Army and police customers want to look into buildings and at suspect objects before sending people in. We need a portable, radio-controlled tracked reconnaissance robot with two flippers, a folding arm with a gripper, and a camera mast.

1. Volume: 40 a year.
2. Mass: 30 kg at most. Two people carry it, and each carrying point holds 340 N.
3. Stowed for the vehicle: within 680 mm long, 620 mm wide and 480 mm high, aerial aside.
4. Travel: climb stairs of 170 mm rise and 280 mm going, clear 45 mm stones between the tracks, and reach 1.2 m/s on the flat.
5. Arm: lift 2.3 kg at full stretch, work from the floor to 700 mm up, and grip objects up to 100 mm wide. It comes off with one hand tool.
6. Sight: a view ahead, one at the gripper, and one all round from at least 350 mm up. The mast camera survives a 100 N push from the front.
7. Power: 24 V rechargeable, 2 hours at a mean 200 W. Batteries are changed in the field without tools.
8. Environment: rain, mud and dust, in air up to 40 °C.
9. Radio: it carries the unit that our control stations already use, 140 x 50 x 50 mm, 24 V, 15 W, with four M4 holes in its base at 116 x 38 mm, four in its top at 64 x 30 mm, and a 50 ohm aerial connection.
10. Safety: a stop button on the robot cuts every drive.
11. Cost: aim for 30,000 euros a robot in parts and labour, and no more than 15,000 euros of tooling for the whole product.
12. Means: we are a small builder of special vehicles. We and our regular suppliers cover casting, printing, machining, sheet metal, welding, plastic and rubber moulding, gear cutting, heat treatment, coating and electronics.

---

## What the stairs and the arm demand

The stair edges lie 328 mm apart on a 31° slope. To rest on two edges at all times, the robot needs more than 655 mm of track on the ground. The stowed length forbids that in one rigid track, so the flippers supply the rest.

I reckon with 34.4 kg (338 N), because my estimate of the parts already exceeds the 30 kg asked.

- **Stairs:** 338 N x sin 31.3° / 2 = 88 N a track. On a 79.6 mm pitch radius that is 7.0 N m a side, before drag.
- **Raising the nose on the flippers:** the centre of mass lies 192 mm behind the front axle. The tips carry 338 x 233 / 672 = 117 N, or 29 N m about that axle.
- **Arm at full stretch:** 23 N at 0.60 m, plus about 2 kg each of upper arm and forearm, gives about 25 N m at the shoulder and 8 N m at the elbow.

## Layout choices

| Question | Chosen | Rejected, and why |
|---|---|---|
| Flipper drive | Planetary gearmotor and spur stage | A 36-tooth worm set needs 76 mm with the worm above the wheel. With the worm beside it, the motor stands upright. The hull is 64 mm high inside. |
| Arm joints | Three worm sets, each motor in a tube | Strain-wave units are slimmer, but three of them take too much of the cost aim. |
| Batteries | Pods inside the track loops | The packs are low enough for the hull, but would lie under a sealed, screwed deck. |
| Metal bodies | Milled, turned and laser-cut | Castings need a pattern each, and still need machining; 40 a year can't repay that from 15,000 euros. |

## Tracks and wheels

The axles are 425 mm apart. Each flipper adds a 245 mm straight run, so 670 mm bears on the stairs.

Each rear wheel has a 200 W gearmotor across the hull. Each motor is 133 mm long, so the two tails leave 9 mm between them. The main track turns the front wheel, which is bolted to the flipper's inner half wheel. The flipper's track therefore runs at the same speed without a motor of its own.

One 40-tooth acetal sprocket serves all twelve places. On the main wheels, the track's 24 mm guide lugs run in a 26 mm gap between two sprockets. Aramid cords carry the pull. Each rear axle slides 3 mm either way to tighten its track.

## Two flipper motors in one narrow hull

A flipper motor reaches 172 mm inward from the hull's side, and the centre line is at 150 mm. The two can't meet end to end. An idler gear on the right moves that motor back, so they lie side by side.

A blow on a flipper must not reach the gearhead in full. The gear sits between friction linings under 5100 N: 5100 x 0.35 x 2 x 16.6 mm = 59 N m. Through the 48:17 stage this is 21 N m at the gearhead, which takes 22 at peak. A friction above about 0.37 would exceed that, so each clutch must be set by its measured slip torque, below 22 x 48/17 = 62 N m.

## Torque, axis by axis

| Axis | Needed | Rated (peak) | Source |
|---|---|---|---|
| Track, each | 7.0 N m | 8 (20) | 24:1 gearmotor |
| Flipper, one alone | 29 | 40 (60) | 15 N m gearmotor x 48/17 |
| Turret, on the stairs | 25 x sin 31° = 13 | 15 (25) | 30 W, 36-tooth wheel |
| Shoulder | 25 | 40 (60) | 60 W, 36-tooth wheel |
| Elbow | 8 | 20 (30) | 40 W, 28-tooth wheel |
| Wrist roll | 1.4, load 60 mm off axis | 4 (6) | 14 W, 36:14 spur pair |
| Gripper | 23 N a jaw at friction 0.5 | 100 N | 6.5 N m a finger / 64 mm |

At about 49% worm efficiency the shoulder needs 40 / (36 x 0.49) = 2.3 N m at 120 rpm, or 29 W. The turret has no brake: its worm's lead angle of 4.8° and the gearmotor's drag must hold it, which on a slope is to be tested. Shoulder and elbow carry weight, so their motors also have spring brakes.

Each joint shaft runs on two preloaded angular-contact bearings. The peak tooth force at the shoulder is 60 N m / 27 mm = 2.2 kN. Pan and tilt use bought hollow servos of 1 N m.

## Materials and processes at 40 a year

| Pieces | Material | Process, and what it asks |
|---|---|---|
| Side plates, end beams, pods, arm housings | 6061-T6 | Milled; rounded pocket corners, few set-ups |
| Deck, flipper frames, arm base | 6061-T6 | Laser-cut, then drilled or pocketed |
| Belly plate | 7075-T6 | Laser-cut |
| Rails, tray | 5052-H32 | Laser-cut; rails folded |
| Axles and joint shafts | 7075-T6 | Turned, hard-anodised under the seal lips |
| Flipper and drive shafts | 42CrMo4 | Turned and milled |
| Worms, flipper gears | 16MnCr5 | Cut, case-hardened, journals ground |
| Clutch plates | 450 HB wear steel | Laser-cut, broached |
| Sprockets, tip wheels, skids | Acetal | Turned or milled; steel sleeves take the sprockets' screw load |
| Finger links | Stainless 304 | Laser-cut, reamed |
| Finger guards | PA12 | Powder printing, a year's need in one build |
| Tracks | Natural rubber | Pressed round cords; the only moulds |

Motors, bearings, bronze worm wheels, encoders, slip rings, cameras and batteries are bought.

## Power, leads and water

Two 24 V, 10 Ah packs feed a combiner. The stop button in the tail drops a contactor that feeds tracks, flippers and arm, and it also cuts the supply of the pan and tilt servos. The radio stands at the rear of the deck under a sun shield.

Turret, shoulder and elbow each have a slip ring in a hollow shaft, so no lead twists there. The grip motor drives through the hollow wrist spindle, and no wire crosses the roll axis. Covers have gaskets or sealant. Main wheels, flipper shafts and the three worm joints have lip seals; the flippers' small wheels rely on sealed bearings. Cables pass through bushes, grommets or a gland.

## Building and servicing it

Each side is built complete with wheels, pod, flipper and tracks. The end beams join the two sides. Belly, tray, deck and mast follow. The arm is built on the bench, held by four clamps with M5 screws, and plugged in on the deck.

## Check against the brief

| Need | Verdict |
|---|---|
| 30 kg | **Missed:** about 34.4 kg estimated, to be weighed. 4.4 kg must come off before release, and lighter motors and walls cost money and strength, so the buyer is asked: may the arm travel as a load of its own? With its turret it weighs about 6 kg, which leaves about 28 kg |
| Carrying points, 340 N | To be tested at the deck; each strap bar sees 57 MPa in its top band and 170 N a screw |
| Stowed size | Met: 608 x 562 x 472 mm of the 680 x 620 x 480 allowed, flippers back, rear axles fully out and the mast camera level; looking up, it would reach 448 + 43 = 491 mm |
| Stairs | To be tested; the track spans two edges (670 mm against 655), but only 425 - 192 = 233 mm of it lies behind the centre of mass (on the slope, even less lies behind its plumb line) and the edges are 328 mm apart, so the tail can drop at each step. The balance with the arm stretched forward must be worked out, and weight moved forward if that falls short. Torque leaves 8 - 7.0 = 1.0 N m a side for drag, still to be measured; more drag needs a lower gear |
| 45 mm stones | Met: 53 mm under the lowest screw heads |
| 1.2 m/s | Met: 17.8 rad/s x 79.6 mm = 1.4 m/s |
| 2.3 kg | Met on joint torque, 25 of 40 N m at the shoulder and 8 of 20 at the elbow; sag to be tested |
| Floor to 700 mm | Met: the fingertips reach the floor, and the grip centre 847 mm |
| 100 mm grip | Met: 120 mm |
| Arm off with one tool | Met: one hex key; the plug parts by hand |
| Views | Met at nose and wrist. Met by the mast: its view, at 448 mm (350 asked) with endless pan, is all round, bar the thin aerial, with the arm reaching forward or folded. The folded arm's lamp reaches 406 mm, so the view passes 448 - 406 = 42 mm over it; a mast 45 mm shorter would lose part of the front right. The lamp's top is 173 mm from the lens, so behind it the ground stays hidden out to 448 x 173 / 42 = 1.8 m |
| 100 N on mast camera | To be tested: the tube sees only 36 MPa, but the pan servo's bearing takes 100 N x 70 mm = 7 N m, to be checked first against its maker's limit |
| 2 hours | Met with new packs: 480 Wh / 200 W = 2.4 h; they must be replaced once they hold less than 400 / 480 = 83% |
| Battery change without tools | Met with the flippers off the doors, by one wing screw a pod; missed when they are stowed and both packs are flat |
| Rain, mud, 40 °C | To be tested; the computer's case may reach 80 °C in 40 °C air, so an industrial one is bought, for a case at up to 85 °C |
| Radio | Met: room for 140 x 50 x 50 mm, M4 holes at 116 x 38 mm below and 64 x 30 mm above, 24 V for its 15 W, and a 50 ohm aerial |
| Stop button | Met: tracks, flippers and arm by the contactor, pan and tilt by their switched supply |
| Cost | Not costed; worm joints, one shared sprocket and moulds only for tracks serve it. Parts and labour must be priced against 30,000 euros, and the moulds against 15,000, before release |

There are three weak spots. Stowed flippers cover the pod doors and their brakes have no hand release, so with flat packs a charger must power the robot to lift them. To do this in the field, each robot is to get a lead, not in the model yet, from a fresh pack to the charging socket; a current limiter in the lead must hold it to the socket's 8 A, since flat packs could draw more. Whether the combiner accepts a pack there has to be tested. Clutch wear of 0.2 mm costs about 15% of the slip torque, by estimate. The wrist has no pitch axis, so the gripper's angle comes from shoulder and elbow.

The loss of 4.4 kg due before release is not yet in the model, which still has the full estimated weight.

design.py (build123d, millimetres) builds the pieces and their assembly, and ends with product, the parts list, where each made piece names the folder of its shop programs. Its other words: bodies: what moves as one, the first standing still; joins: how the copies of a body hold; joints: a tree, each at 0 in the pose drawn; loops: pins that close a linkage; couples: gears, screws, belts and cables; cables: drawn only; order: each copy with the way it comes from, and how far; show: about six seconds of the product at work; yearly: how many are made in a year; spec: the ratings, loads, sizes and flows of such a product; drives: what moves each axis; tools: tool points with their payload. Part 1 of 5:

FILE: design.py
"""Light tracked reconnaissance robot with two flippers, a folding arm and a camera mast."""

import math
from collections import defaultdict, namedtuple
from contextlib import contextmanager

from build123d import *


UP, DOWN, RIGHT, LEFT, BACK, FRONT = (0, 0, 1), (0, 0, -1), (1, 0, 0), (-1, 0, 0), (0, 1, 0), (0, -1, 0)

# Fits
SLIP = 0.04  # off every spigot and journal
PRESS = 0.03  # off every bore that holds a ring or a pin
SEAT_TIGHT, JOURNAL_TIGHT = 0.02, 0.01  # N7 seats and k5 journals of ball bearings
SEAT_SLIP, JOURNAL_SLIP = 0.02, 0.01  # H7 seats and g6 journals, for the rings that slide into place
COVER_PLAY = 0.1  # off the pilots of the bearing covers
LEAD_IN = 0.5  # chamfer at the mouth of a seat
EDGE_BREAK = 0.3  # cut round both faces of deck and belly, which are too large to tumble
PITCH = {2.5: 0.45, 3: 0.5, 4: 0.7, 5: 0.8, 6: 1, 12: 1.75}
CLEAR = {2.5: 2.9, 3: 3.4, 4: 4.5, 5: 5.5, 6: 6.6}
CAP_HEAD = {2.5: 4.5, 3: 5.5, 4: 7, 5: 8.5, 6: 10}  # ISO 4762
BUTTON_HEAD = {2.5: 4.7, 3: 5.7, 4: 7.6, 5: 9.5, 6: 10.5}  # ISO 7380
SEALING_WASHER = {4: 0.8, 5: 1}  # nylon, under heads whose holes lead inside
BONDED_SEAL, SHIM_T = 1, 0.5  # steel washers with a rubber lip, under heads that carry load; shims
SUNK_HEAD = 2.24  # ISO 10642, times the thread

FLIPPER_RISE, TURRET_TURN, ARM_RISE, FOREARM_RISE, WRIST_ROLL = 4.5, -1, 6, 2, 90

# Tracks and wheels
AXLE_Z = 90
TOOTH_PITCH, TOOTH_R, GROOVE_R = 12.5, 3, 3.3
WHEEL_TEETH, TIP_TEETH, MAIN_TEETH, FLIPPER_TEETH = 40, 22, 108, 71
CORD, PLY_T, BELT_BACK, CLEAT_H, CLEAT_T, LUG_H = 0.7, 0.8, 4.4, 6, 5, 9
MAIN_W, MAIN_CLEATS, MAIN_LUG = 68, 36, 24
FLIPPER_W, FLIPPER_CLEATS, FLIPPER_LUG = 50, 24, 8
WHEEL_R, TIP_R = (teeth * TOOTH_PITCH / math.tau for teeth in (WHEEL_TEETH, TIP_TEETH))
WHEELBASE = (MAIN_TEETH - WHEEL_TEETH) * TOOTH_PITCH / 2
STRAIGHT = (FLIPPER_TEETH - (WHEEL_TEETH + TIP_TEETH) / 2) * TOOTH_PITCH / 2
FLIPPER_L = STRAIGHT - (WHEEL_R - TIP_R) ** 2 / (2 * STRAIGHT)
WHEEL_D, TIP_D = (2 * (r - CORD) - 0.1 for r in (WHEEL_R, TIP_R))
WHEEL_W, WHEEL_PCD, HUB_D, HUB_PILOT = 20, 57, 66, 48
MAIN_MID, FLIPPER_MID, FRAME_T = 37, 104, 6  # outward from the hull's side

# Hull
HALF_W, SIDE_T, SIDE_H, OVERHANG, TAIL_SET = 150, 12, 64, 30, 15
DECK_T, BELLY_T, LEDGE, EDGE_TAP = 4, 2, 11, 9.2
GASKET_W, GASKET_T, REBATE = 3, 2, 1.6  # deck and belly seat on metal and squeeze it by 20%
NOSE, NOSE_H, PANEL_T = 60, 46, 4
MIDDLE = WHEELBASE / 2
DECK_UNDER = AXLE_Z + SIDE_H / 2
DECK_Z = DECK_UNDER + DECK_T
FLOOR_Z = AXLE_Z - SIDE_H / 2
HULL_ENDS = (-MIDDLE - OVERHANG, MIDDLE + OVERHANG + TAIL_SET)
DECK_ENDS = (HULL_ENDS[0] - LEDGE + 0.2, HULL_ENDS[1] + LEDGE - 0.2)
EDGE_SCREWS = (-222, -165, -110, -55, 0, 55, 110, 165, 237)
LEDGE_SCREWS = (-85, -42, 42, 85)
AXLE_BORE, STUB_PCD, TRACK_MOTOR_PCD = 30, 46, 43
LAMP_X, LAMP_Z, CAMERA_Z, CAMERA_W = 108, 3, 51, 48
TAKE_UP, AXLE_FLATS, AXLE_BOSS, AXLE_FLANGE, AXLE_FLANGE_T = 3, 38, 52, 108, 6  # the rear axles slide this far either way, for 12 mm of track
STOP_X, MAIN_SWITCH_X, CHARGE_X, VENT_X, TAIL_RECESS = 100, -100, 0, -45, 21  # sunk into the tail, where no rock reaches them

# Pods and rails
POD_L, POD_H, POD_D, POD_Z, POD_WALL, POD_END, DOOR_T = 249, 88, 58, 100, 3, 9, 3
PARTITION, POD_CABLE, POD_WAY, POCKET_FLOOR = 46, 83, 25, 2.5
POD_HANG = POD_L / 2 - POD_END / 2
RAIL_L, RAIL_W, RAIL_T, RAIL_TOP, RAIL_H, RAIL_Y = 270, 56, 2, 43, 26, 219
SKID_L, SKID_Z, SKID_H, BOLT_Z = 232, 14.2, 20, 27
RAIL_BOLTS = (-94, -62, -30, 38, 71, 104)

# Flipper drive: a spur stage and a friction clutch
SPUR_M, GEAR_TEETH, PINION_TEETH, IDLER_TEETH, GEAR_W, PINION_W = 1.25, 48, 17, 36, 12, 14
PINION_D, PINION_TIP, PINION_HEX, IDLER_PIN, NEEDLE_DEPTH = 16, 12, 10, 12, 10
SOCKET_HEX = PINION_HEX + 0.15  # the pinion floats on the gearhead's hexagon, so that the two need not run exactly in line
PINION_SEAT, SMALL_SEAT = 22 - PRESS, 16 - PRESS  # R7, for drawn cups in aluminium
DIRECT_LEAN, IDLER_LEAN = -12, 5  # the right pinion drives through an idler, so that the two motors lie side by side
FLIPPER_SHAFT_D, FLATS, CLUTCH_T, FRAME_PCD, END_FLOAT = 15, 12, 5, 30, 0.3
CLUTCH_D, SPRING_T, SPRING_H, SPRINGS = 46, 2, 2.3, 3  # 5100 N on two linings with a friction of 0.35: it slips at 60 N m
BRACKET_T, BRACKET_WALL, FLIPPER_MOTOR_PCD = 35, 14.5, 35

# Worm joints, with z along the joint and x towards the motor
WORM_M, WORM_D, WORM_L, WORM_WHEEL_W, BACKLASH = 1.5, 18, 26, 12, 0.15
LARGE_TEETH, SMALL_TEETH, SHOULDER_D, ELBOW_D = 36, 28, 72, 62
DRUM_OUT, DRUM_IN, BAND_W, MOTOR_FACE = -28, 24, 32, 37
JOINT_SHAFT_D, JOINT_BORE, HUB_GRIP, WHEEL_HUB_L = 25, 14, 22, 16
# Along a joint: the size of its two bearings, the distance ring over the wheel, the bearings' far faces, the hub's face, and the floor that carries the slip ring
Stack = namedtuple("Stack", "outside width distance low high face floor")
ARM_STACK, TURRET_STACK = (Stack(outside, width, distance, -WHEEL_HUB_L / 2 - width, WHEEL_HUB_L / 2 + distance + width, WHEEL_HUB_L / 2 + distance + width + 5, floor)
                           for outside, width, distance, floor in ((37, 7, 8, -21.5), (42, 9, 12, -24.5)))
HUB_FACE, COVER_FACE, TURRET_END = ARM_STACK.face, DRUM_IN + 3.5, 67
WORM_SEAT, ROLL_SEAT = 24 + SEAT_SLIP, 42 - SEAT_TIGHT
JOINT_JOURNAL, WORM_JOURNAL, TIP_JOURNAL = (d + JOURNAL_TIGHT for d in (JOINT_SHAFT_D, 12, 10))
STUB_JOURNAL, FAR_JOURNAL = (d - JOURNAL_SLIP for d in (30, 12))
KEY_W, KEY_L, KEY_SEAT, KEYWAY, HUB_KEY = 6, 14, 9, 15.3, 11
SLIP_RING_D, SLIP_RING_PCD, SLIP_RING_ROOM = 12, 42, 49
MOUNT_L, MOUNT_LIP, MOUNT_PCD, ARM_MOTOR_PCD = 14, 3, 39.4, 26
ARM_MOTOR_TURN = 28  # the motor's screws stand turned, so that the housing's band covers their counterbores
TUBE_D, TUBE_WALL, TUBE_SCREW_Z = 50, 1.5, 6
TUBE_SPIGOT, TUBE_BORED = TUBE_D - 2 * TUBE_WALL - 0.2, 47.2  # a gap for epoxy at the motor mounts; bored to a close fit at the collar
TUBE_SCREWS = (19, 115, 165, 195, 245, 341)  # mostly above and below, where the tube is pulled
WIRE_WAY, WIRE_WAY_D, WIRE_BUSH = (15.2, 12), 6, 26  # the cable holes, from the worm's axis, and the length of their bushes

# Arm
TURRET_X, TURRET_Y, BASE_T, SHOULDER_Z, UPPER_ARM = 14, 37, 6, 246, 330
PEDESTAL_LOW, PEDESTAL_SIDE, NECK_D, HUB_DRUM, HEAD_X, NECK_BLEND = -26, 61, 38, 52, 24, 3.2
TURRET_Z = DECK_Z + BASE_T - PEDESTAL_LOW
COLLAR_L, COLLAR_W, COLLAR_SPIGOT, LID_T, SLEEVE_L = 46, 52, 28, 2, 165
TUBE_L = (UPPER_ARM - COLLAR_L) / 2 - MOTOR_FACE - MOUNT_LIP
CLAMP_X, CLAMP_Y, BASE_W = 70, (14, 98), 128

# Wrist and gripper: z forward from the elbow, y up
WRIST_W, WRIST_LOW, WRIST_TOP, WRIST_R, FOREARM_X = 50, -25, 39, 8, 28
WRIST_BACK, BULKHEAD, WRIST_FRONT, NOSE_FRONT, TIE = 46, 107, 120, 135, 19
ROLL_M, ROLL_TEETH, ROLL_PINION_TEETH, ROLL_SHIFT = 1, 36, 14, 0.25
ROLL_Y = ROLL_M * (ROLL_TEETH + ROLL_PINION_TEETH) / 2
ROLL_GEAR = (111.5, 118)
SPINDLE_PCD, WRIST_MOTOR_PCD = 22, 17
GRIP_M, GRIP_WORM_D, GRIP_WORM_L, FINGER_TEETH, FINGER_WHEEL_W, FINGER_GAP = 1, 13, 16, 25, 7, 10
CRANK_PIVOT = ((GRIP_WORM_D + GRIP_M * FINGER_TEETH) / 2, 164)
LINK_STEP, LINK_L, LINK_W, LINK_T, DRIVE_PIN, GRIP_SWING = (-10, 25), 64, 9, 3, 7.5, 70
PALM_D, PALM_FRONT, PALM_T, PALM_SLOT, PAD_T = 46, 148, 24, 16.4, 2
PAD_L, PAD_W, PAD_START = 24, 32, 31
EYE_BACK, EYE_FRONT, LAMP_L, LAMP_UP = 68, 116, 22, 24

# Mast, antenna and deck fittings
MAST_X, MAST_Y, MAST_D, MAST_WALL, MAST_TOP, MAST_SOCKET = 123, 442, 25, 2, 345, 32  # so high that the camera looks over the folded arm
MAST_SEAT, MAST_WAY = 14, 10
PAN_OFFSET, PAN_Z, TILT_Z, SERVO_PCD, SERVO_OUT_PCD = 23, 375, 448, 37, 20
YOKE_W, YOKE_T, YOKE_BAR, YOKE_ARM, YOKE_GAP, COVER_T = 92, 34, 25, 12, 56, 2
HEAD_W, HEAD_FRONT, HEAD_BACK = 50, 33, 23
ANTENNA_X, ANTENNA_Y, ANTENNA_TOP = -114, 443, 546
RADIO_Y, RADIO = 428, (140, 50, 50)
TRAY_Y, TRAY, BUFFER_H = 250, (252, 276, 1.5), 15
TRAY_Z = FLOOR_Z + BUFFER_H + TRAY[2]
BOARD_T, DRIVER_BOARD, POWER_BOARD, SPACER_H = 1.6, (32, 38), (90, 60), 3


def ring(pcd, count, z, start=0, centre=(0, 0)):
    """The points of a bolt circle."""
    turns = [math.radians(start + 360 * k / count) for k in range(count)]
    return [(centre[0] + pcd / 2 * math.cos(t), centre[1] + pcd / 2 * math.sin(t), z) for t in turns]


def corners(x, y, z, centre=(0, 0)):
    return [(centre[0] + i * x, centre[1] + j * y, z) for i in (-1, 1) for j in (-1, 1)]


def shifted(points, way, by):
    return [tuple(Vector(p) + Vector(way) * by) for p in points]


def facing(points, way):
    return [Location(Plane(p, z_dir=way)) for p in points]


def radial(angle):
    return (math.cos(math.radians(angle)), math.sin(math.radians(angle)), 0)


def polar(r, angle):
    return tuple(r * v for v in radial(angle)[:2])


def drill(points, way, d, depth):
    """Holes into the face that looks along way."""
    with Locations(*facing(points, way)):
        Cylinder(d / 2, depth, align=(Align.CENTER, Align.CENTER, Align.MAX), mode=Mode.SUBTRACT)


def cone(points, way, mouth, d):
    with Locations(*facing(points, way)):
        Cone(d / 2, mouth / 2, (mouth - d) / 2, align=(Align.CENTER, Align.CENTER, Align.MAX), mode=Mode.SUBTRACT)


def seat(points, way, d, depth):
    drill(points, way, d, depth)
    cone(points, way, d + 2 * LEAD_IN, d)


def tap(points, way, size, depth):
    """Blind tapped holes; the core runs three pitches deeper."""
    drill(points, way, size, depth)
    drill(points, way, size - PITCH[size], depth + 3 * PITCH[size])


def countersink(points, way, size, depth):
    drill(points, way, CLEAR[size], depth)
    cone(points, way, SUNK_HEAD * size, CLEAR[size])


def counterbore(points, way, size, depth, sunk):
    drill(points, way, CLEAR[size], depth)
    drill(points, way, CAP_HEAD[size] + 0.5, sunk)


def outline(section):
    """A half section, given as (diameter, z) or (diameter, z, chamfer) at each corner, as points (radius, z)."""
    spots, points = [Vector(c[0] / 2, c[1]) for c in section], []
    for k, (corner, spot) in enumerate(zip(section, spots)):
        ends = [spot + (spots[(k + i) % len(spots)] - spot).normalized() * corner[2] for i in (-1, 1)] if len(corner) > 2 else [spot]
        points += [(p.X, p.Y) for p in ends]
    return points


def turned(section):
    with BuildSketch(Plane.XZ) as half:
        Polygon(*outline(section), align=None)
    revolve(half.sketch, Axis.Z)


def block(x, y, z, radius=0, along=Axis.Z, mode=Mode.ADD):
    """A block between two values on each axis, with the edges along one axis rounded."""
    with BuildPart(mode=Mode.PRIVATE) as box:
        with Locations((sum(x) / 2, sum(y) / 2, sum(z) / 2)):
            Box(abs(x[1] - x[0]), abs(y[1] - y[0]), abs(z[1] - z[0]))
        if radius:
            fillet(box.edges().filter_by(along), radius)
    add(box.part, mode=mode)


def both(half):
    return (-half, half)


def wrap(*circles):
    """The face inside a band laid anticlockwise round circles (x, y, radius)."""
    normals = []
    for (x, y, r), (u, v, s) in zip(circles, circles[1:] + circles[:1]):
        normals.append(math.atan2(v - y, u - x) - math.acos((r - s) / math.hypot(u - x, v - y)))
    rim = lambda c, t: (c[0] + c[2] * math.cos(t), c[1] + c[2] * math.sin(t))
    edges = []
    for k, circle in enumerate(circles):
        start, end = normals[k - 1], normals[k]
        edges.append(Edge.make_three_point_arc(rim(circle, start), rim(circle, start + (end - start) % math.tau / 2), rim(circle, end)))
        edges.append(Edge.make_line(rim(circle, end), rim(circles[(k + 1) % len(circles)], end)))
    return Face(Wire(edges))


def involute(module, count, shift=0):
    """The outline of a 20 degree gear, with a tooth on +x."""
    pressure, pitch = math.radians(20), module * count / 2
    base, tip, root = pitch * math.cos(pressure), pitch + module * (1 + shift), pitch - module * (1.25 - shift)
    unrolled = lambda r: math.tan(math.acos(base / r)) - math.acos(base / r)
    thick = module * (math.pi / 2 + 2 * shift * math.tan(pressure)) - BACKLASH
    half = lambda r: thick / (2 * pitch) + unrolled(pitch) - unrolled(max(r, base))
    spot = lambda r, t: (r * math.cos(t), r * math.sin(t))
    foot, edges = max(base, root), []
    for k in range(count):
        t, step = math.tau * k / count, math.tau / count
        for side in (-1, 1):
            edges.append(Edge.make_three_point_arc(*(spot(r, t + side * half(r)) for r in (foot, (foot + tip) / 2, tip))))
            if foot > root:
                edges.append(Edge.make_line(spot(root, t + side * half(root)), spot(foot, t + side * half(foot))))
        edges.append(Edge.make_three_point_arc(*(spot(tip, t + side * half(tip)) for side in (-1, 0, 1))))
        edges.append(Edge.make_three_point_arc(spot(root, t + half(root)), spot(root, t + step / 2), spot(root, t + step - half(root))))
    return Face(Wire(edges))


def worm_teeth(module, count, worm_d, width):
    """A throated rim, with the right-hand gaps that the worm's own thread sweeps out, so that each tooth bears on it along a line."""
    pitch, flank = module * count / 2, math.tan(math.radians(20))
    centre, hob, outside = pitch + worm_d / 2, worm_d / 2 + 1.25 * module, pitch + module + 0.5

    def swept(r, z, side):  # how far round the thread reaches at this radius and height
        span, angles = math.acos(min((centre - math.sqrt(hob**2 - z**2)) / r, 1)), []
        for turn in (span * k / 20 for k in range(-20, 21)):
            depth = centre - r * math.cos(turn)
            half = math.pi * module / 4 + BACKLASH / 2 - (math.hypot(depth, z) - worm_d / 2) * flank
            angles.append(turn - (r * math.sin(turn) - side * half - module / 2 * math.atan2(z, depth)) / pitch)
        angle = side * max(side * a for a in angles)
        return (r * math.cos(angle), r * math.sin(angle), z)

    def gap(z):
        root = centre - math.sqrt(hob**2 - z**2)
        low, high = ([swept(root + (outside + 0.2 - root) * k / 5, z, side) for k in range(6)] for side in (-1, 1))
        return Wire([Edge.make_spline(low), Edge.make_line(low[-1], high[-1]), Edge.make_spline(high[::-1]), Edge.make_line(high[0], low[0])])

    Cylinder(outside, width)
    Torus(centre, worm_d / 2 - module, mode=Mode.SUBTRACT)
    cutter = Solid.make_loft([gap((width + 0.4) * k / 4) for k in range(-2, 3)])
    with PolarLocations(0, count, 180 / count):
        add(cutter, mode=Mode.SUBTRACT)


def worm_groove(module, worm_d, length, middle=0):
    """Cuts a single right-hand start; the groove faces +x at the middle."""
    lead, flank = math.pi * module, math.tan(math.radians(20))
    width = lambda r: lead / 4 + (r - worm_d / 2) * flank
    root, over = worm_d / 2 - 1.25 * module, worm_d / 2 + 1.2 * module
    with BuildSketch(Plane.XZ) as gap:
        Polygon((root, -width(root)), (over, -width(over)), (over, width(over)), (root, width(root)), align=None)
    turn = Solid.sweep(gap.sketch.faces()[0], Edge.make_helix(lead, lead, worm_d / 2), is_frenet=True)
    turns = math.ceil(length / 2 / lead + 0.5)
    for k in range(-turns, turns):
        add(Pos(0, 0, middle + k * lead) * turn, mode=Mode.SUBTRACT)


def slot(plane, length, width, depth, mode=Mode.SUBTRACT):
    """A round-ended slot along the plane's x, into the face that it lies on."""
    with BuildSketch(plane) as shape:
        SlotOverall(length, width)
    extrude(shape.sketch, amount=-depth, mode=mode)


# ---------------------------------------------------------------- Hull

BEAM_SCREWS = [(x, z) for x in both(HALF_W - SIDE_T / 2) for z in both(10)]
BEAM_DOWELS = [(x, z) for x in both(HALF_W - SIDE_T / 2) for z in both(17.5)]
AXLE_SCREWS = corners(38, 25, 0)
AXLE_RING, RING_CORD, RING_GROOVE = (70, 45, 12), 2, (2.7, 1.5)  # the middle line of the O-ring under a rear axle, which is squeezed by 25%
IDLER_AT = polar(SPUR_M * (GEAR_TEETH + IDLER_TEETH) / 2, IDLER_LEAN)
# The flipper drives, about the front axle: the lean of the gear train, the pinion, and the screws and dowels of each leg of its bracket
Bracket = namedtuple("Bracket", "lean pinion screws dowels legs")
BRACKETS = {
    "left": Bracket(DIRECT_LEAN, polar(SPUR_M * (GEAR_TEETH + PINION_TEETH) / 2, DIRECT_LEAN), [(29, 26), (66, -24), (66, 24)], [(38, 26), (66, -14)],
                    [[(29, 26), (38, 26)], [(66, -24), (66, -14)], [(66, 24)]]),
    "right": Bracket(IDLER_LEAN, polar(SPUR_M * (GEAR_TEETH + 2 * IDLER_TEETH + PINION_TEETH) / 2, IDLER_LEAN), [(29, 26), (29, -26), (66, -24), (92, -24)], [(79, -24)],
                     [[(29, 26)], [(29, -26)], [(66, -24), (92, -24)]]),
}
POD_SCREWS = [(x, y) for x in (-110, 0, 110) for y in both(14)]
DECK_SCREWS = [(x, y, 0) for x in both(HALF_W - SIDE_T / 2) for y in EDGE_SCREWS] + [(x, y + side * LEDGE / 2, 0) for x in LEDGE_SCREWS for y, side in zip(HULL_ENDS, (-1, 1))]
BEZEL_SCREWS = [(19, 13), (19, -13), (-26, 7), (-26, -7)]
PANEL_SCREWS = both(55)
HOOD_SCREWS = [(x, -51) for x in both(32.5)]
CAMERA_WAY = (-49, 18, 11)  # the front camera's plug passes this slot
CAMERA_SCREWS = 20.5
BUFFERS = corners(118, 130, 0, (0, TRAY_Y))
STRAP_X, STRAP_Y, STRAP_L = 133, 152, 86
LIFT_X, LIFT_Y, SOCKET_AT = 113, 192, (28, 205)  # the two rings lie beside the centre of mass, so that it hangs level from them
# What is screwed to the deck from below: thread and points
DECK_FITTINGS = {
    "mast": (5, ring(21, 4, 0, 45, (MAST_X, MAST_Y))),
    "antenna": (4, ring(24, 4, 0, 45, (ANTENNA_X, ANTENNA_Y))),
    "radio": (4, corners(58, 19, 0, (0, RADIO_Y))),
    "straps": (4, corners(STRAP_X, 35, 0, (0, STRAP_Y))),
    "eyes": (4, [(x + u, LIFT_Y, 0) for x in both(LIFT_X) for u in both(7)]),
    "socket": (4, [(SOCKET_AT[0], SOCKET_AT[1] + y, 0) for y in both(24)]),
}
# Cable holes: place, diameter, and the length of the bush that lines it
DECK_WAYS = [(MAST_X, MAST_Y, MAST_WAY, DECK_T + MAST_SEAT), (ANTENNA_X, ANTENNA_Y, 12, DECK_T), (0, RADIO_Y - 16, 12, DECK_T), (*SOCKET_AT, 12, DECK_T)]
CLINCH_HOLE = 6.4
DECK_FIELDS = [((-99, 14), (125, 255)), ((42, 99), (125, 255)), ((-133, -4), (263, 398)), ((4, 133), (263, 398)), ((-133, -92), (-22, 105)), ((92, 133), (-22, 105))]  # thinned from below, away from the arm
FIELD_DEPTH = 2.5
CLAMPS = [(x, y, 0) for x in both(CLAMP_X) for y in CLAMP_Y]


def racetrack(width):
    """A band along the O-ring's middle line."""
    length, height, radius = AXLE_RING
    with BuildSketch(mode=Mode.PRIVATE) as band:
        for out, mode in ((width, Mode.ADD), (-width, Mode.SUBTRACT)):
            RectangleRounded(length + out, height + out, radius + out / 2, mode=mode)
    return band.sketch


def make_side_plate():
    """x along the hull, z outward; the right one is the left one upside down, so it has the holes of both flipper drives."""
    front = lambda points: sorted({(x - MIDDLE, y, 0) for x, y in points})
    with BuildPart() as plate:
        block(HULL_ENDS, both(SIDE_H / 2), (0, SIDE_T))
        for start, stop in zip(EDGE_SCREWS[2:7], EDGE_SCREWS[3:8]):
            block((start + 4.5, stop - 4.5), both(SIDE_H / 2 - 5), (0, SIDE_T - POCKET_FLOOR), 6.5, mode=Mode.SUBTRACT)
        slot(Plane((-MIDDLE - 18, 0, 0), x_dir=RIGHT, z_dir=DOWN), 21, 6.5, 7)  # way of the encoder's lead
        seat([(-MIDDLE, 0, SIDE_T)], UP, AXLE_BORE, SIDE_T)
        drill(ring(STUB_PCD, 4, SIDE_T, 45, (-MIDDLE, 0)), UP, 5, SIDE_T)
        with Locations((MIDDLE, 0, 0)):
            block(both(AXLE_BOSS / 2 + TAKE_UP), both(AXLE_FLATS / 2), (0, SIDE_T), 8, mode=Mode.SUBTRACT)
        extrude(Pos(MIDDLE, 0, SIDE_T) * racetrack(RING_GROOVE[0]), RING_GROOVE[1], dir=DOWN, mode=Mode.SUBTRACT)
        tap([(MIDDLE + x, y, SIDE_T) for x, y, _ in AXLE_SCREWS], UP, 5, 8.3)
        drill([(HULL_ENDS[1], 0, SIDE_T / 2)], RIGHT, CLEAR[4], OVERHANG)  # for the screw that draws the rear axle back
        seat(front(b.pinion for b in BRACKETS.values()), DOWN, SMALL_SEAT, NEEDLE_DEPTH)
        seat(front([IDLER_AT]), DOWN, IDLER_PIN - PRESS, NEEDLE_DEPTH)
        tap(front(p for b in BRACKETS.values() for p in b.screws), DOWN, 4, 8.2)
        drill(front(p for b in BRACKETS.values() for p in b.dowels), DOWN, 4 - PRESS, 8)
        drill([(x, y, SIDE_T) for x, y in POD_SCREWS], UP, 4, SIDE_T)
        drill([(x, 0, SIDE_T) for x in both(POD_CABLE)], UP, POD_WAY, SIDE_T)
        for way, side in ((BACK, 1), (FRONT, -1)):
            block(HULL_ENDS, (side * (SIDE_H / 2 - REBATE), side * SIDE_H), (0, GASKET_W), mode=Mode.SUBTRACT)
            tap([(x, side * SIDE_H / 2, SIDE_T / 2) for x in EDGE_SCREWS], way, 4, EDGE_TAP)
        for way, end in zip((LEFT, RIGHT), HULL_ENDS):
            tap([(end, y, SIDE_T / 2) for x, y in BEAM_SCREWS if x > 0], way, 4, 10)
            drill([(end, y, SIDE_T / 2) for x, y in BEAM_DOWELS if x > 0], way, 4 - PRESS, 7)
    return plate.part


BEAM_TOP, BEAM_LOW, BEAM_SUNK = DECK_Z - AXLE_Z, FLOOR_Z - BELLY_T - AXLE_Z, 13
BEAM_HALF = [(-NOSE, NOSE_H / 2), (-OVERHANG - LEDGE - 1, BEAM_TOP)], [(-NOSE, -NOSE_H / 2), (-OVERHANG - LEDGE - 1, BEAM_LOW)]


def beam(wall, pockets, spared=()):
    """The wedge that closes an end of the hull, with ledges for deck and belly; between their screws it has pockets this deep, but not at the top of the spared ones."""
    step = -OVERHANG - LEDGE
    with BuildSketch(Plane.YZ) as profile:
        Polygon(*BEAM_HALF[1], (step, BEAM_LOW), (step, -SIDE_H / 2), (-OVERHANG, -SIDE_H / 2), (-OVERHANG, SIDE_H / 2), (step, SIDE_H / 2), (step, BEAM_TOP), *BEAM_HALF[0][::-1], align=None)
    extrude(profile.sketch, amount=HALF_W, both=True)
    block(both(HALF_W - SIDE_T - 1), (wall - NOSE, 0), both(19), 8.5, Axis.Y, Mode.SUBTRACT)
    ribs = (-HALF_W + 9, *LEDGE_SCREWS, HALF_W - 9)
    for k, (start, stop) in enumerate(zip(ribs, ribs[1:])):
        block((start + 4.5, stop - 4.5), (-OVERHANG - pockets, 0), (-27.5, 19 if k in spared else 27.5), 8.5, Axis.Y, Mode.SUBTRACT)
    counterbore([(x, -NOSE, z) for x, z in BEAM_SCREWS], FRONT, 4, NOSE, BEAM_SUNK)
    drill([(x, -OVERHANG, z) for x, z in BEAM_DOWELS], BACK, 4 + SEAT_SLIP, 7)
    for way, side in ((UP, 1), (DOWN, -1)):
        block(both(HALF_W), (-OVERHANG - GASKET_W, 0), (side * (SIDE_H / 2 - REBATE), side * SIDE_H), mode=Mode.SUBTRACT)
        tap([(x, step + LEDGE / 2, side * SIDE_H / 2) for x in LEDGE_SCREWS], way, 4, EDGE_TAP)


def make_nose_beam():
    with BuildPart() as nose:
        beam(5, 17, spared=(2,))
        block(both(39), (-NOSE - 5, -OVERHANG - LEDGE), (NOSE_H / 2, BEAM_TOP), 3.2, mode=Mode.SUBTRACT)  # bed of the camera hood
        drill([(x, y, NOSE_H / 2) for x, y in HOOD_SCREWS], UP, 3, 9)
        slot(Plane.XY.shift_origin((0, CAMERA_WAY[0], 0)).offset(NOSE_H / 2), *CAMERA_WAY[1:], 5)
        drill([(side * (LAMP_X + x), -NOSE, LAMP_Z + z) for side in (-1, 1) for x, z in BEZEL_SCREWS], FRONT, 3, 12)
        drill([(x, -NOSE, LAMP_Z) for x in PANEL_SCREWS], FRONT, 4, 12)
        tap([(x, -NOSE, z) for x, z in BEAM_DOWELS], FRONT, 3, 7)
        drill([(x, -NOSE, LAMP_Z) for x in both(LAMP_X)], FRONT, 10, 12)
    return nose.part


def make_tail_beam():
    with BuildPart() as tail:
        beam(TAIL_RECESS + 3, 6)
        block(both(HALF_W - SIDE_T - 1), (-NOSE, TAIL_RECESS - NOSE), both(19), 8.5, Axis.Y, Mode.SUBTRACT)
        counterbore([(x, -NOSE, 0) for x in both(HALF_W - SIDE_T / 2)], FRONT, 4, NOSE, BEAM_SUNK)
        drill([(x, TAIL_RECESS - NOSE, 0) for x in (STOP_X, MAIN_SWITCH_X, CHARGE_X)], FRONT, 16.2, 3)  # 16 mm panel fittings
        drill([(VENT_X, TAIL_RECESS - NOSE, 0)], FRONT, 12.2, 3)  # M12 pressure vent
    return tail.part


FLUTES, FLUTE_W, FLUTE_DEPTH = [((-45, -17), (-30, 17)), ((-30, -17), (15, 17)), ((5, -17), (36, 17))], 6, 1


def make_nose_panel():
    with BuildPart() as panel:
        block(both(HALF_W), both(NOSE_H / 2), (0, PANEL_T), 4)
        drill([(side * (LAMP_X + x), LAMP_Z + y, PANEL_T) for side in (-1, 1) for x, y in BEZEL_SCREWS], UP, CLEAR[3], PANEL_T)
        drill([(x, LAMP_Z, PANEL_T) for x in PANEL_SCREWS], UP, CLEAR[4], PANEL_T)
        drill([(x, y, PANEL_T) for x, y in BEAM_DOWELS], UP, CLEAR[3], PANEL_T)
        drill([(x, LAMP_Z, PANEL_T) for x in both(LAMP_X)], UP, 10, PANEL_T)
        extrude([Pos(0, 0, PANEL_T) * wrap((*low, FLUTE_W / 2), (*high, FLUTE_W / 2)) for low, high in FLUTES], FLUTE_DEPTH, dir=DOWN, mode=Mode.SUBTRACT)
    return panel.part


LAMP_D, LAMP_T, LAMP_WINDOW, BEZEL_T, SKIRT = 22, 7, 19, 9, 3


def make_lamp_bezel():
    with BuildPart() as bezel:
        extrude(wrap(*((x, y, 4 + SKIRT) for x, y in (BEZEL_SCREWS[k] for k in (0, 2, 3, 1)))), BEZEL_T, dir=UP)
        chamfer(bezel.edges().group_by(Axis.Z)[-1], SKIRT)
        drill([(0, 0, 0)], DOWN, LAMP_D + 0.2, LAMP_T)
        seat([(0, 0, BEZEL_T)], UP, LAMP_WINDOW, BEZEL_T)
        drill([(x, y, BEZEL_T) for x, y in BEZEL_SCREWS], UP, CLEAR[3], BEZEL_T)
    return bezel.part


HOOD_FRONT, HOOD_BACK, HOOD_W, HOOD_FOOT = -62, -19, 52, 8


def make_camera_hood():
    """About the front axle. Its foot lies in the nose beam, its back over the deck."""
    low, top, step = NOSE_H / 2, CAMERA_Z + HOOD_W / 2, -OVERHANG - LEDGE - 0.2
    with BuildPart() as hood:
        block(both(HOOD_W / 2), (HOOD_FRONT, HOOD_BACK), (low, top), 4, Axis.Y)
        block(both(38.8), (HOOD_FRONT, step), (low, low + HOOD_FOOT), 3.5)
        block(both(HOOD_W), (step, 0), (0, BEAM_TOP + 0.2), mode=Mode.SUBTRACT)
        seat([(0, HOOD_FRONT, CAMERA_Z)], FRONT, 34, 19)
        block(both(21), (-38, HOOD_BACK - 3), (BEAM_TOP, top - 5), 5.5, mode=Mode.SUBTRACT)
        tap([(x, HOOD_FRONT, CAMERA_Z + z) for x, z, _ in corners(CAMERA_SCREWS, CAMERA_SCREWS, 0)], FRONT, 2.5, 6)
        countersink([(x, y, low + HOOD_FOOT) for x, y in HOOD_SCREWS], UP, 3, HOOD_FOOT)
        slot(Plane((0, CAMERA_WAY[0], low), x_dir=RIGHT, z_dir=DOWN), *CAMERA_WAY[1:], 17)
    return hood.part


def make_deck():
    on_deck = lambda points: [(x, y - MIDDLE, DECK_T) for x, y, _ in points]
    with BuildPart() as deck:
        block(both(HALF_W), DECK_ENDS, (0, DECK_T), 2)
        countersink(shifted(DECK_SCREWS, UP, DECK_T), UP, 4, DECK_T)
        for size, points in DECK_FITTINGS.values():
            drill(on_deck(points), UP, CLEAR[size], DECK_T)
        for x, y, d, _ in DECK_WAYS:
            drill(on_deck([(x, y, 0)]), UP, d, DECK_T)
        drill(on_deck(CLAMPS), UP, CLINCH_HOLE, DECK_T)
        for x, y in DECK_FIELDS:
            block(x, (y[0] - MIDDLE, y[1] - MIDDLE), (0, FIELD_DEPTH), 8.5, mode=Mode.SUBTRACT)
    return deck.part


def make_belly_plate():
    """z points out of the hull."""
    with BuildPart() as belly:
        block(both(HALF_W), DECK_ENDS, (0, BELLY_T), 2)
        drill(DECK_SCREWS + shifted(BUFFERS, FRONT, MIDDLE), DOWN, CLEAR[4], BELLY_T)
    return belly.part


def make_hull_gasket():
    """Self-adhesive. It runs inside all the screws; its ears lie in the ends of the beams' rebates."""
    inner = HALF_W - SIDE_T
    with BuildPart() as gasket:
        block(both(inner + GASKET_W), HULL_ENDS, (0, GASKET_T))
        for end, side in zip(HULL_ENDS, (-1, 1)):
            block(both(HALF_W), (end, end + side * GASKET_W), (0, GASKET_T))
        block(both(inner), HULL_ENDS, (0, GASKET_T), 2, mode=Mode.SUBTRACT)
    return gasket.part


def make_strap_bar():
    """A carrying strap is threaded through it."""
    with BuildPart() as bar:
        with BuildSketch(Plane.YZ):
            Trapezoid(STRAP_L, 25, 82, align=(Align.CENTER, Align.MIN))
            fillet(vertices().group_by(Axis.Y)[-1], 5)
            with Locations((0, 14)):
                SlotOverall(54, 11, mode=Mode.SUBTRACT)
        extrude(amount=4, both=True)
        tap([(0, y - STRAP_Y, 0) for x, y, _ in DECK_FITTINGS["straps"][1] if x > 0], DOWN, 4, 9)
    return bar.part


SHIELD, SHIELD_LIP, SHIELD_GAP = (84, 56, 2), 12, 10
SHIELD_POSTS = (32, 15)


def make_sun_shield():
    w, l, t = SHIELD
    with BuildPart() as shield:
        with BuildSketch(Plane.YZ):
            with Locations((0, t - SHIELD_LIP)):
                RectangleRounded(l, 2 * SHIELD_LIP, 2 * t)
                RectangleRounded(l - 2 * t, 2 * SHIELD_LIP - 2 * t, t, mode=Mode.SUBTRACT)
                Rectangle(l, SHIELD_LIP + 1, align=(Align.CENTER, Align.MAX), mode=Mode.SUBTRACT)
        extrude(amount=w / 2, both=True)
        drill(corners(*SHIELD_POSTS, t), UP, CLEAR[4], t)
    return shield.part


# Units on the tray: place, size, and the screws that hold them from below; their leads enter at the sides
MODULES = {
    "Computer": ((58, 150), (100, 70, 32), corners(42, 27, 0)),
    "Network switch": ((72, 360), (60, 50, 16), [(-22, 0, 0), (22, 0, 0)]),
    "Motion controller": ((-72, 360), (60, 44, 14), [(-22, 0, 0), (22, 0, 0)]),
    "Battery combiner": ((0, 222), (70, 44, 22), [(-26, 0, 0), (26, 0, 0)]),
    "Contactor": ((-10, 276), (44, 40, 30), [(-15, 0, 0), (15, 0, 0)]),
    "Breaker block": ((0, 328), (60, 40, 26), [(-22, 0, 0), (22, 0, 0)]),
}
TRAY_WINDOWS = [((-110, -45), (190, 328)), ((45, 110), (195, 325))]
POWER_AT, STANDOFF_H, STANDOFF_D = (-46, 148), 8, 4.2
POWER_HOLES = corners(POWER_BOARD[0] / 2 - 4.5, POWER_BOARD[1] / 2 - 4.5, 0)
DRIVER_HOLES = [(0, y, 0) for y in both(15)]


def module_screws(name):
    (x, y), _, holes = MODULES[name]
    return [(x + u, y + v, 0) for u, v, _ in holes]


def make_tray():
    """It stands on rubber, so it is anodised black to radiate its units' heat to deck and belly"""
    w, l, t = TRAY
    on_tray = lambda points: [(x, y - TRAY_Y, t) for x, y, _ in points]
    with BuildPart() as tray:
        block(both(w / 2), both(l / 2), (0, t), 10)
        for x, y in TRAY_WINDOWS:
            block(x, (y[0] - TRAY_Y, y[1] - TRAY_Y), (0, t), 10, mode=Mode.SUBTRACT)
        drill(on_tray(BUFFERS), UP, CLEAR[4], t)
        drill(on_tray([p for name in MODULES for p in module_screws(name)]), UP, CLEAR[3], t)
        drill(on_tray([(POWER_AT[0] + x, POWER_AT[1] + y, 0) for x, y, _ in POWER_HOLES]), UP, STANDOFF_D, t)
    return tray.part


def make_power_board():
    with BuildPart() as board:
        block(both(POWER_BOARD[0] / 2), both(POWER_BOARD[1] / 2), (0, BOARD_T))
        drill(POWER_HOLES, DOWN, 3.2, BOARD_T)
    return board.part


DRIVER_CORNER, BRIDGE_AT = 5.5, (-5.3, 6.8)


def make_joint_driver():
    with BuildPart() as board:
        block(both(DRIVER_BOARD[0] / 2), both(DRIVER_BOARD[1] / 2), (0, BOARD_T), DRIVER_CORNER)
        drill(DRIVER_HOLES, DOWN, 2.7, BOARD_T)
    return board.part


# ---------------------------------------------------------------- Pods and rails

KEEPER_W, KEEPER_T, KEEPER_LAP = 13.5, 2, 6
DOOR_GAP, DOOR_SEAL, DOOR_RIM = 2.6, 4, 6  # soft foam, squeezed by 35%
DOOR_START = POD_END - POD_WALL - POD_L / 2
POD_FACE = POD_D + DOOR_GAP + DOOR_T  # the end wall under the keeper stands flush with the door
KEEPER_SCREWS = [(DOOR_START - 3.1, y, POD_FACE) for y in both(22)]
LATCH, LATCH_FREE, WING_SCREW_L = (PARTITION, 21), 8, 20
LANYARD_AT = (PARTITION, POD_H / 2, 50)
HANGERS = [(x, z) for x in both(POD_HANG) for z in (MAIN_MID - 15, MAIN_MID + 15)]
CONTROLLER_AT, CONTROLLER = (83, 22.5), (52, 32, 24)
CONTROLLER_SCREWS = [(CONTROLLER_AT[0] + x, CONTROLLER_AT[1] + 6, POD_WALL) for x in (-20, 20)]
POD_FIXINGS = [(x, y + AXLE_Z - POD_Z, POD_WALL) for x, y in POD_SCREWS]
BAYS = ((POD_END - POD_L / 2, PARTITION - POD_END / 2), (PARTITION + POD_END / 2, POD_L / 2 - POD_END))


def make_pod():
    """x along the hull, y up, z outward: the battery's bay, and a bay for that side's motor controller."""
    with BuildPart() as pod:
        block(both(POD_L / 2), both(POD_H / 2), (0, POD_FACE), 5)
        block((DOOR_START - 0.2, POD_L), both(POD_H), (POD_D, POD_FACE), mode=Mode.SUBTRACT)
        block((BAYS[0][1], BAYS[1][0]), (LATCH[1] - 6, LATCH[1] + 6), (POD_D, POD_D + DOOR_GAP))  # the wing screw draws the door down on this
        for bay in BAYS:
            block(bay, both(POD_H / 2 - POD_WALL), (POD_WALL, POD_FACE), 8.5, mode=Mode.SUBTRACT)
        block((BAYS[1][0], POD_L / 2 - POD_WALL), (-26, POD_H / 2 - POD_WALL), (POD_WALL, POD_FACE), 8.5, mode=Mode.SUBTRACT)  # this end stays thick only round the rail's screws
        block((PARTITION - 10, PARTITION + 10), (-24, -6), (24, POD_FACE), mode=Mode.SUBTRACT)  # way of the battery's lead
        countersink(POD_FIXINGS, UP, 4, POD_WALL)
        drill(CONTROLLER_SCREWS, UP, 2.5, POD_WALL)
        drill([(POD_CABLE, AXLE_Z - POD_Z, POD_WALL)], UP, POD_WAY, POD_WALL)
        tap([(*LATCH, POD_D + DOOR_GAP)], UP, 5, 17.5)
        drill([(*LATCH, POD_D + DOOR_GAP)], UP, CLEAR[5], LATCH_FREE)
        tap([LANYARD_AT], BACK, 3, 7)
        tap(KEEPER_SCREWS, UP, 3, 7)
        tap([(x, -POD_H / 2, z) for x, z in HANGERS], FRONT, 5, 12)
    return pod.part


def door_plate(thickness):
    block((DOOR_START, POD_L / 2), both(POD_H / 2), (0, thickness), 5)


def make_pod_door():
    with BuildPart() as door:
        door_plate(DOOR_T)
        drill([(*LATCH, 0)], DOWN, 5, DOOR_T)  # tapped, so that it keeps the waisted wing screw
    return door.part


def make_door_gasket():
    """It lies on the pod's rim, and holds the battery down by its edges."""
    with BuildPart() as gasket:
        door_plate(DOOR_SEAL)
        block((DOOR_START + DOOR_RIM, POD_L / 2 - DOOR_RIM), both(POD_H / 2 - DOOR_RIM), (0, DOOR_SEAL), 6, mode=Mode.SUBTRACT)
    return gasket.part


def make_door_keeper():
    """The door's end slides under it, and one wing screw shuts the pod."""
    with BuildPart() as keeper:
        block((DOOR_START + KEEPER_LAP - KEEPER_W, DOOR_START + KEEPER_LAP), both(34), (0, KEEPER_T), 3)
        drill([(x, y, 0) for x, y, _ in KEEPER_SCREWS], DOWN, CLEAR[3], KEEPER_T)
    return keeper.part


RAIL_HANGERS = [(z - MAIN_MID, MIDDLE + x - RAIL_Y, 0) for x, z in HANGERS]
RAIL_SLOT = (4, 44, 7)


def make_rail():
    """A channel, open downward; its top lies on z = 0."""
    with BuildPart() as rail:
        with BuildSketch(Plane.XZ):
            with Locations((0, -RAIL_H)):
                RectangleRounded(RAIL_W, 2 * RAIL_H, 2 * RAIL_T)
                RectangleRounded(RAIL_W - 2 * RAIL_T, 2 * (RAIL_H - RAIL_T), RAIL_T, mode=Mode.SUBTRACT)
                Rectangle(RAIL_W, RAIL_H + 1, align=(Align.CENTER, Align.MAX), mode=Mode.SUBTRACT)
        extrude(amount=RAIL_L / 2, both=True)
        drill(RAIL_HANGERS, UP, CLEAR[5], RAIL_T)
        drill([(RAIL_W / 2, y, BOLT_Z - RAIL_TOP) for y in RAIL_BOLTS], RIGHT, CLEAR[5], RAIL_W)
        slot(Plane((RAIL_W / 2, RAIL_SLOT[0], BOLT_Z - RAIL_TOP), x_dir=BACK, z_dir=RIGHT), *RAIL_SLOT[1:], RAIL_W)
    return rail.part


def make_skid():
    width = RAIL_W - 2 * RAIL_T
    with BuildPart() as skid:
        with BuildSketch(Plane.YZ):
            Rectangle(SKID_L, SKID_H, align=(Align.CENTER, Align.MIN))
            chamfer(vertices().group_by(Axis.Y)[0], 4)
        extrude(amount=width / 2, both=True)
        block(both(MAIN_LUG / 2 + 1), both(SKID_L), (0, LUG_H - TOOTH_R + 0.5), mode=Mode.SUBTRACT)
        for start, stop in zip(RAIL_BOLTS, RAIL_BOLTS[1:]):
            block(both(width / 2 - 4), (start + 5.5, stop - 5.5), (10, SKID_H), 5.5, mode=Mode.SUBTRACT)
        drill([(width / 2, y, BOLT_Z - SKID_Z) for y in RAIL_BOLTS], RIGHT, CLEAR[5], width)
    return skid.part


# ---------------------------------------------------------------- Wheels and tracks: z outward from the hull's side

STUB_CLIP, STUB_END, AXLE_MOTOR = 60.2, 64, -SIDE_T - 0.5
NEEDLE_SEAT, HUB_SEAT, IDLER_SEAT, TIP_SEAT = 20.96, 42 - SEAT_TIGHT, 24 - JOURNAL_TIGHT, 25.92
JOURNALS = [(32, 14, 0.3), (STUB_JOURNAL, 14), (STUB_JOURNAL, STUB_CLIP), (28.6, STUB_CLIP), (28.6, STUB_CLIP + 1.6), (STUB_JOURNAL, STUB_CLIP + 1.6), (STUB_JOURNAL, STUB_END, 0.5), (NEEDLE_SEAT, STUB_END, 0.5)]
STUB_AXLE = [(NEEDLE_SEAT, -4, 0.5), (AXLE_BORE - SLIP, -4, 0.5), (AXLE_BORE - SLIP, 0), (60, 0), (60, 5, 0.4), (32, 5), *JOURNALS]
REAR_AXLE = [(NEEDLE_SEAT, AXLE_MOTOR + 3), (AXLE_BORE, AXLE_MOTOR + 3), (AXLE_BORE, AXLE_MOTOR, 0.5), (AXLE_BOSS, AXLE_MOTOR), (AXLE_BOSS, 0), (AXLE_FLANGE, 0), (AXLE_FLANGE, AXLE_FLANGE_T), (32, AXLE_FLANGE_T), *JOURNALS]
AXLE_SUNK = 4
LIMITER_D, LIMITER_SEAT = 6, 5.9  # steel sleeves in the acetal webs take the screws' load
WHEEL_HUB = [(HUB_SEAT, 7, 0.5), (HUB_PILOT - SLIP, 7, 0.5), (HUB_PILOT - SLIP, 21), (HUB_D, 21, 0.5), (HUB_D, 30), (45, 30), (45, 44), (HUB_D, 44), (HUB_D, 53, 0.5),
             (HUB_PILOT - SLIP, 53), (HUB_PILOT - SLIP, 60, 0.5), (HUB_SEAT, 60, 0.5), (HUB_SEAT, 53), (39, 53), (39, 21), (HUB_SEAT, 21)]
WEB, SPROCKET_WINDOWS = (3, 7), (28, 106, 8, 22.5)
SPROCKET = [(HUB_PILOT, WEB[0], 0.5), (140, WEB[0]), (140, 0, 1), (WHEEL_D, 0, 0.4), (WHEEL_D, WHEEL_W, 0.4), (143, WHEEL_W, 1), (143, WEB[1]), (HUB_PILOT, WEB[1], 0.5)]
TIP_WHEEL = [(22, 0), (TIP_D, 0, 0.4), (TIP_D, WHEEL_W, 0.4), (70, WHEEL_W, 1), (70, 12), (TIP_SEAT, 12, 0.5), (TIP_SEAT, 4), (22, 4)]
TIP_SPINDLE = [(6.2, 0), (18, 0, 0.3), (18, 4, 0.3), (13, 4), (13, 6), (TIP_JOURNAL, 6), (TIP_JOURNAL, 14, 0.3), (6.2, 14)]
COUPLER = [(HUB_PILOT, 57, 0.5), (HUB_D, 57, 0.5), (HUB_D, 82, 0.5), (HUB_PILOT - SLIP, 82), (HUB_PILOT - SLIP, 86, 0.5), (42, 86, 0.5), (42, 66), (HUB_PILOT, 66)]
DRIVE_HEX, DRIVE_END = 12, 72
DRIVE_CAP = [(HUB_PILOT, 57, 0.5), (HUB_D, 57, 0.5), (HUB_D, 63, 0.5), (HUB_PILOT + 1, 63), (HUB_PILOT + 1, DRIVE_END, 1.5), (DRIVE_HEX, DRIVE_END), (DRIVE_HEX, 65), (40, 65), (40, 61), (HUB_PILOT, 61)]
DRIVE_SHAFT = [(12.02, -9, 0.5), (20, -9, 0.5), (20, 16), (15, 18.5), (15, 65, 0.5), (13.6, 65), (13.6, DRIVE_END - 0.1, 0.5), (0, DRIVE_END - 0.1), (0, 12), (12.02, 12)]
IDLER_HUB = [(IDLER_SEAT, 112, 0.5), (34, 112, 0.5), (34, 115), (HUB_D, 115, 0.5), (HUB_D, 122, 0.5), (HUB_PILOT - SLIP, 122), (HUB_PILOT - SLIP, 127, 1), (IDLER_SEAT, 127, 0.5), (IDLER_SEAT, 121), (22, 121), (22, 117), (IDLER_SEAT, 117)]
FLAT_SPAN, FRAME_PILOT, FRAME_SEAT, SHAFT_COLLAR = (-43, -13), 17, FLIPPER_MID - FRAME_T / 2, STUB_END + 1 + END_FLOAT
FLIPPER_SHAFT = [(0, -63), (12, -63, 1.2), (12, -46), (9.4, -46), (9.4, FLAT_SPAN[0]), (FLIPPER_SHAFT_D, FLAT_SPAN[0], 0.5), (FLIPPER_SHAFT_D, SHAFT_COLLAR), (28, SHAFT_COLLAR, 0.3), (28, 68), (20, 68), (20, 93), (40, 93, 0.5), (40, FRAME_SEAT, 0.5),
                 (FRAME_PILOT - SLIP, FRAME_SEAT), (FRAME_PILOT - SLIP, 112, 0.3), (15, 112), (15, 125.9, 0.5), (0, 125.9)]


def make_stub_axle():
    with BuildPart() as stub:
        turned(STUB_AXLE)  # bore for HK1512 needle bearings, groove DIN 471 30
        countersink(ring(STUB_PCD, 4, 5, 45), UP, 5, 5)
    return stub.part

def make_rear_axle():
    """It carries the track motor and slides on its flats in the side plate's window; a screw from the tail draws it back, and four in its slots lock it."""
    with BuildPart() as axle:
        turned(REAR_AXLE)  # bore for a 15 x 21 lip seal, groove DIN 471 30
        for side in (-1, 1):
            block(both(AXLE_FLANGE), (side * (SIDE_H / 2 - 1), side * AXLE_FLANGE), (0, AXLE_FLANGE_T), mode=Mode.SUBTRACT)
            block(both(AXLE_BOSS), (side * (AXLE_FLATS - SLIP) / 2, side * AXLE_BOSS), (AXLE_MOTOR, 0), mode=Mode.SUBTRACT)
        for x, y, _ in AXLE_SCREWS:
            slot(Plane((x, y, AXLE_FLANGE_T), x_dir=RIGHT, z_dir=UP), CLEAR[5] + 2 * TAKE_UP, CLEAR[5], AXLE_FLANGE_T)
        for d, depth in ((CLEAR[5], AXLE_FLANGE_T - AXLE_MOTOR), (10.5, AXLE_SUNK)):
            drill(ring(TRACK_MOTOR_PCD, 4, AXLE_FLANGE_T, 45), UP, d, depth)
        drill([(AXLE_BOSS / 2, 0, -SIDE_T / 2)], RIGHT, 4, AXLE_BOSS / 2)
    return axle.part


def make_wheel_hub():
    with BuildPart() as hub:
        turned(WHEEL_HUB)  # seats for 61806 bearings
        drill(ring(WHEEL_PCD, 4, 53), UP, 4, 9)
        drill(ring(WHEEL_PCD, 4, 21), DOWN, 4, 9)
    return hub.part


def make_sprocket():
    with BuildPart() as wheel:
        turned(SPROCKET)
        drill(ring(2 * (WHEEL_R - CORD), WHEEL_TEETH, WHEEL_W), UP, 2 * GROOVE_R, WHEEL_W)
        d, pcd, count, first = SPROCKET_WINDOWS
        drill(ring(pcd, count, WEB[1], first), UP, d, WEB[1])
        drill(ring(WHEEL_PCD, 4, WEB[1]), UP, LIMITER_SEAT, WEB[1])
    return wheel.part


def make_tip_wheel():
    with BuildPart() as wheel:
        turned(TIP_WHEEL)  # seat for a 6000 bearing; should the press creep, its shoulder and the flipper's frame still keep the wheel on
        drill(ring(2 * (TIP_R - CORD), TIP_TEETH, WHEEL_W), UP, 2 * GROOVE_R, WHEEL_W)
        drill(ring(50, 6, 12), UP, 14, 12)
    return wheel.part


def make_tip_spindle():
    with BuildPart() as spindle:
        turned(TIP_SPINDLE)
    return spindle.part


def make_wheel_coupler():
    with BuildPart() as coupler:
        turned(COUPLER)
        drill(ring(WHEEL_PCD, 4, 82), UP, CLEAR[4], 25)
    return coupler.part


def make_drive_cap():
    with BuildPart() as cap:
        turned(DRIVE_CAP)
        drill(ring(WHEEL_PCD, 4, 63), UP, CLEAR[4], 6)
        with BuildSketch(Plane.XY.offset(60)):
            RegularPolygon(DRIVE_HEX / 2, 6, major_radius=False)
        extrude(amount=15, mode=Mode.SUBTRACT)
    return cap.part


def make_drive_shaft():
    with BuildPart() as shaft:
        turned(DRIVE_SHAFT)  # socket for the gearhead's 12 mm shaft
        slot(Plane((10, 0, -3), x_dir=UP, z_dir=RIGHT), 28, 4, 6)  # for its 4 mm key
        with BuildSketch(Plane.XY.offset(65)):
            Circle(10)
            RegularPolygon((DRIVE_HEX - SLIP) / 2, 6, major_radius=False, mode=Mode.SUBTRACT)
        extrude(amount=10, mode=Mode.SUBTRACT)
        tap([(0, 0, DRIVE_END - 0.1)], UP, 6, 11)
    return shaft.part


def make_idler_hub():
    with BuildPart() as hub:
        turned(IDLER_HUB)  # seats for 6802 bearings
        drill(ring(WHEEL_PCD, 4, 122), UP, 4, 7)
    return hub.part


def make_flipper_shaft():
    with BuildPart() as shaft:
        turned(FLIPPER_SHAFT)
        for side in (-1, 1):
            block(both(10), (side * (FLATS - SLIP) / 2, side * 10), (FLAT_SPAN[0] - 1, FLAT_SPAN[1]), mode=Mode.SUBTRACT)
        drill(ring(FRAME_PCD, 4, FRAME_SEAT, 45), UP, 5, 8)
        tap([(0, 0, 125.9)], UP, 6, 11)
    return shaft.part


GEAR_Z = FLAT_SPAN[1] - CLUTCH_T - 1 - GEAR_W
GEAR_BORE, IDLER_BORE, IDLER_WINDOWS = FLIPPER_SHAFT_D + SLIP, IDLER_PIN + 4 - SEAT_TIGHT, (6, 29, 6)
BRACKET_FACE = -SIDE_T - BRACKET_T
PINION_Z = GEAR_Z - (PINION_W - GEAR_W) / 2
PINION_ENDS, PINION_SOCKET = (BRACKET_FACE + 2.7, NEEDLE_DEPTH - SIDE_T - 0.3), BRACKET_FACE + 18.3
PINION_SHAFT = [(SOCKET_HEX, PINION_ENDS[0], 0.5), (PINION_D, PINION_ENDS[0], 0.5), (PINION_D, PINION_Z + PINION_W), (PINION_TIP, PINION_Z + PINION_W), (PINION_TIP, PINION_ENDS[1], 0.5), (0, PINION_ENDS[1]), (0, PINION_SOCKET), (SOCKET_HEX, PINION_SOCKET)]
IDLER_ENDS = (BRACKET_FACE + BRACKET_WALL + 0.2, -SIDE_T - 0.2)
IDLER_SLEEVE = [(IDLER_BORE, IDLER_ENDS[0], 0.5), (21, IDLER_ENDS[0], 0.3), (21, IDLER_ENDS[1], 0.3), (IDLER_BORE, IDLER_ENDS[1], 0.5)]


def make_flipper_gear():
    with BuildPart() as gear:
        extrude(involute(SPUR_M, GEAR_TEETH), GEAR_W, dir=UP)
        seat([(0, 0, GEAR_W)], UP, GEAR_BORE, GEAR_W)  # it slips here when the clutch gives
    return gear.part


def make_flipper_pinion():
    """Its journals run in an HK1612 and an HK1210, so the gearhead's hexagon gives it torque only."""
    with BuildPart() as pinion:
        extrude(Pos(0, 0, PINION_Z) * involute(SPUR_M, PINION_TEETH), PINION_W, dir=UP)
        drill([(0, 0, PINION_Z)], DOWN, PINION_D - 1, PINION_W)
        turned(PINION_SHAFT)
        hexagon(SOCKET_HEX, PINION_ENDS[0], PINION_SOCKET, Mode.SUBTRACT)
    return pinion.part


def make_flipper_idler():
    with BuildPart() as idler:
        extrude(Pos(0, 0, GEAR_Z) * involute(SPUR_M, IDLER_TEETH), GEAR_W, dir=UP)
        drill([(0, 0, GEAR_Z)], DOWN, IDLER_BORE + 2, GEAR_W)
        turned(IDLER_SLEEVE)  # seat for an HK1210
        d, pcd, count = IDLER_WINDOWS
        drill(ring(pcd, count, GEAR_Z), DOWN, d, GEAR_W)
    return idler.part


def make_clutch_plate():
    """Its hole fits the shaft's ground flats closely, which leaves the flipper half a degree of play."""
    with BuildPart() as plate:
        with BuildSketch():
            Circle(CLUTCH_D / 2)
            add(Circle(GEAR_BORE / 2, mode=Mode.PRIVATE) & Rectangle(CLUTCH_D, FLATS, mode=Mode.PRIVATE), mode=Mode.SUBTRACT)
        extrude(amount=CLUTCH_T)
    return plate.part


LEG_R, BRACKET_SUNK, FLIPPER_MOTOR_SUNK = 5.5, 2, 5


def motor_bracket(hand, outline):
    """About the front axle; its wall lies on z = 0, its legs stand on the side plate."""
    lean, pinion, screws, dowels, legs = BRACKETS[hand]
    with BuildPart() as bracket:
        extrude(wrap(*outline), BRACKET_WALL, dir=UP)
        with BuildSketch(Plane.XY.offset(BRACKET_WALL)):
            for leg in legs:
                add(wrap(*((*p, LEG_R) for p in leg)) if len(leg) > 1 else Pos(*leg[0]) * Circle(LEG_R, mode=Mode.PRIVATE))
        extrude(amount=BRACKET_T - BRACKET_WALL)
        drill([(0, 0, 0)], DOWN, CLUTCH_D + 2, BRACKET_WALL)
        seat([(*pinion, BRACKET_WALL)], UP, PINION_SEAT, BRACKET_WALL)
        seat([(*pinion, 0)], DOWN, 25, 2.5)
        counterbore(ring(FLIPPER_MOTOR_PCD, 4, BRACKET_WALL, 45 + lean, pinion), UP, 4, BRACKET_WALL, FLIPPER_MOTOR_SUNK)
        counterbore([(*p, 0) for p in screws], DOWN, 4, BRACKET_T, BRACKET_SUNK)
        drill([(*p, BRACKET_T) for p in dowels], UP, 4 + SEAT_SLIP, 6)
        if hand == "right":
            seat([(*IDLER_AT, BRACKET_WALL)], UP, IDLER_PIN + SEAT_SLIP, 10.5)
    return bracket.part


def make_left_bracket():
    _, pinion, (top, low, far), (pin, _), _ = BRACKETS["left"]
    return motor_bracket("left", [(*pinion, 22), *((*p, LEG_R) for p in (low, far, pin, top))])


def make_right_bracket():
    _, pinion, (top, near, _, far), _, _ = BRACKETS["right"]
    return motor_bracket("right", [(*near, LEG_R), (*far, LEG_R), (*pinion, 22), (*top, LEG_R)])
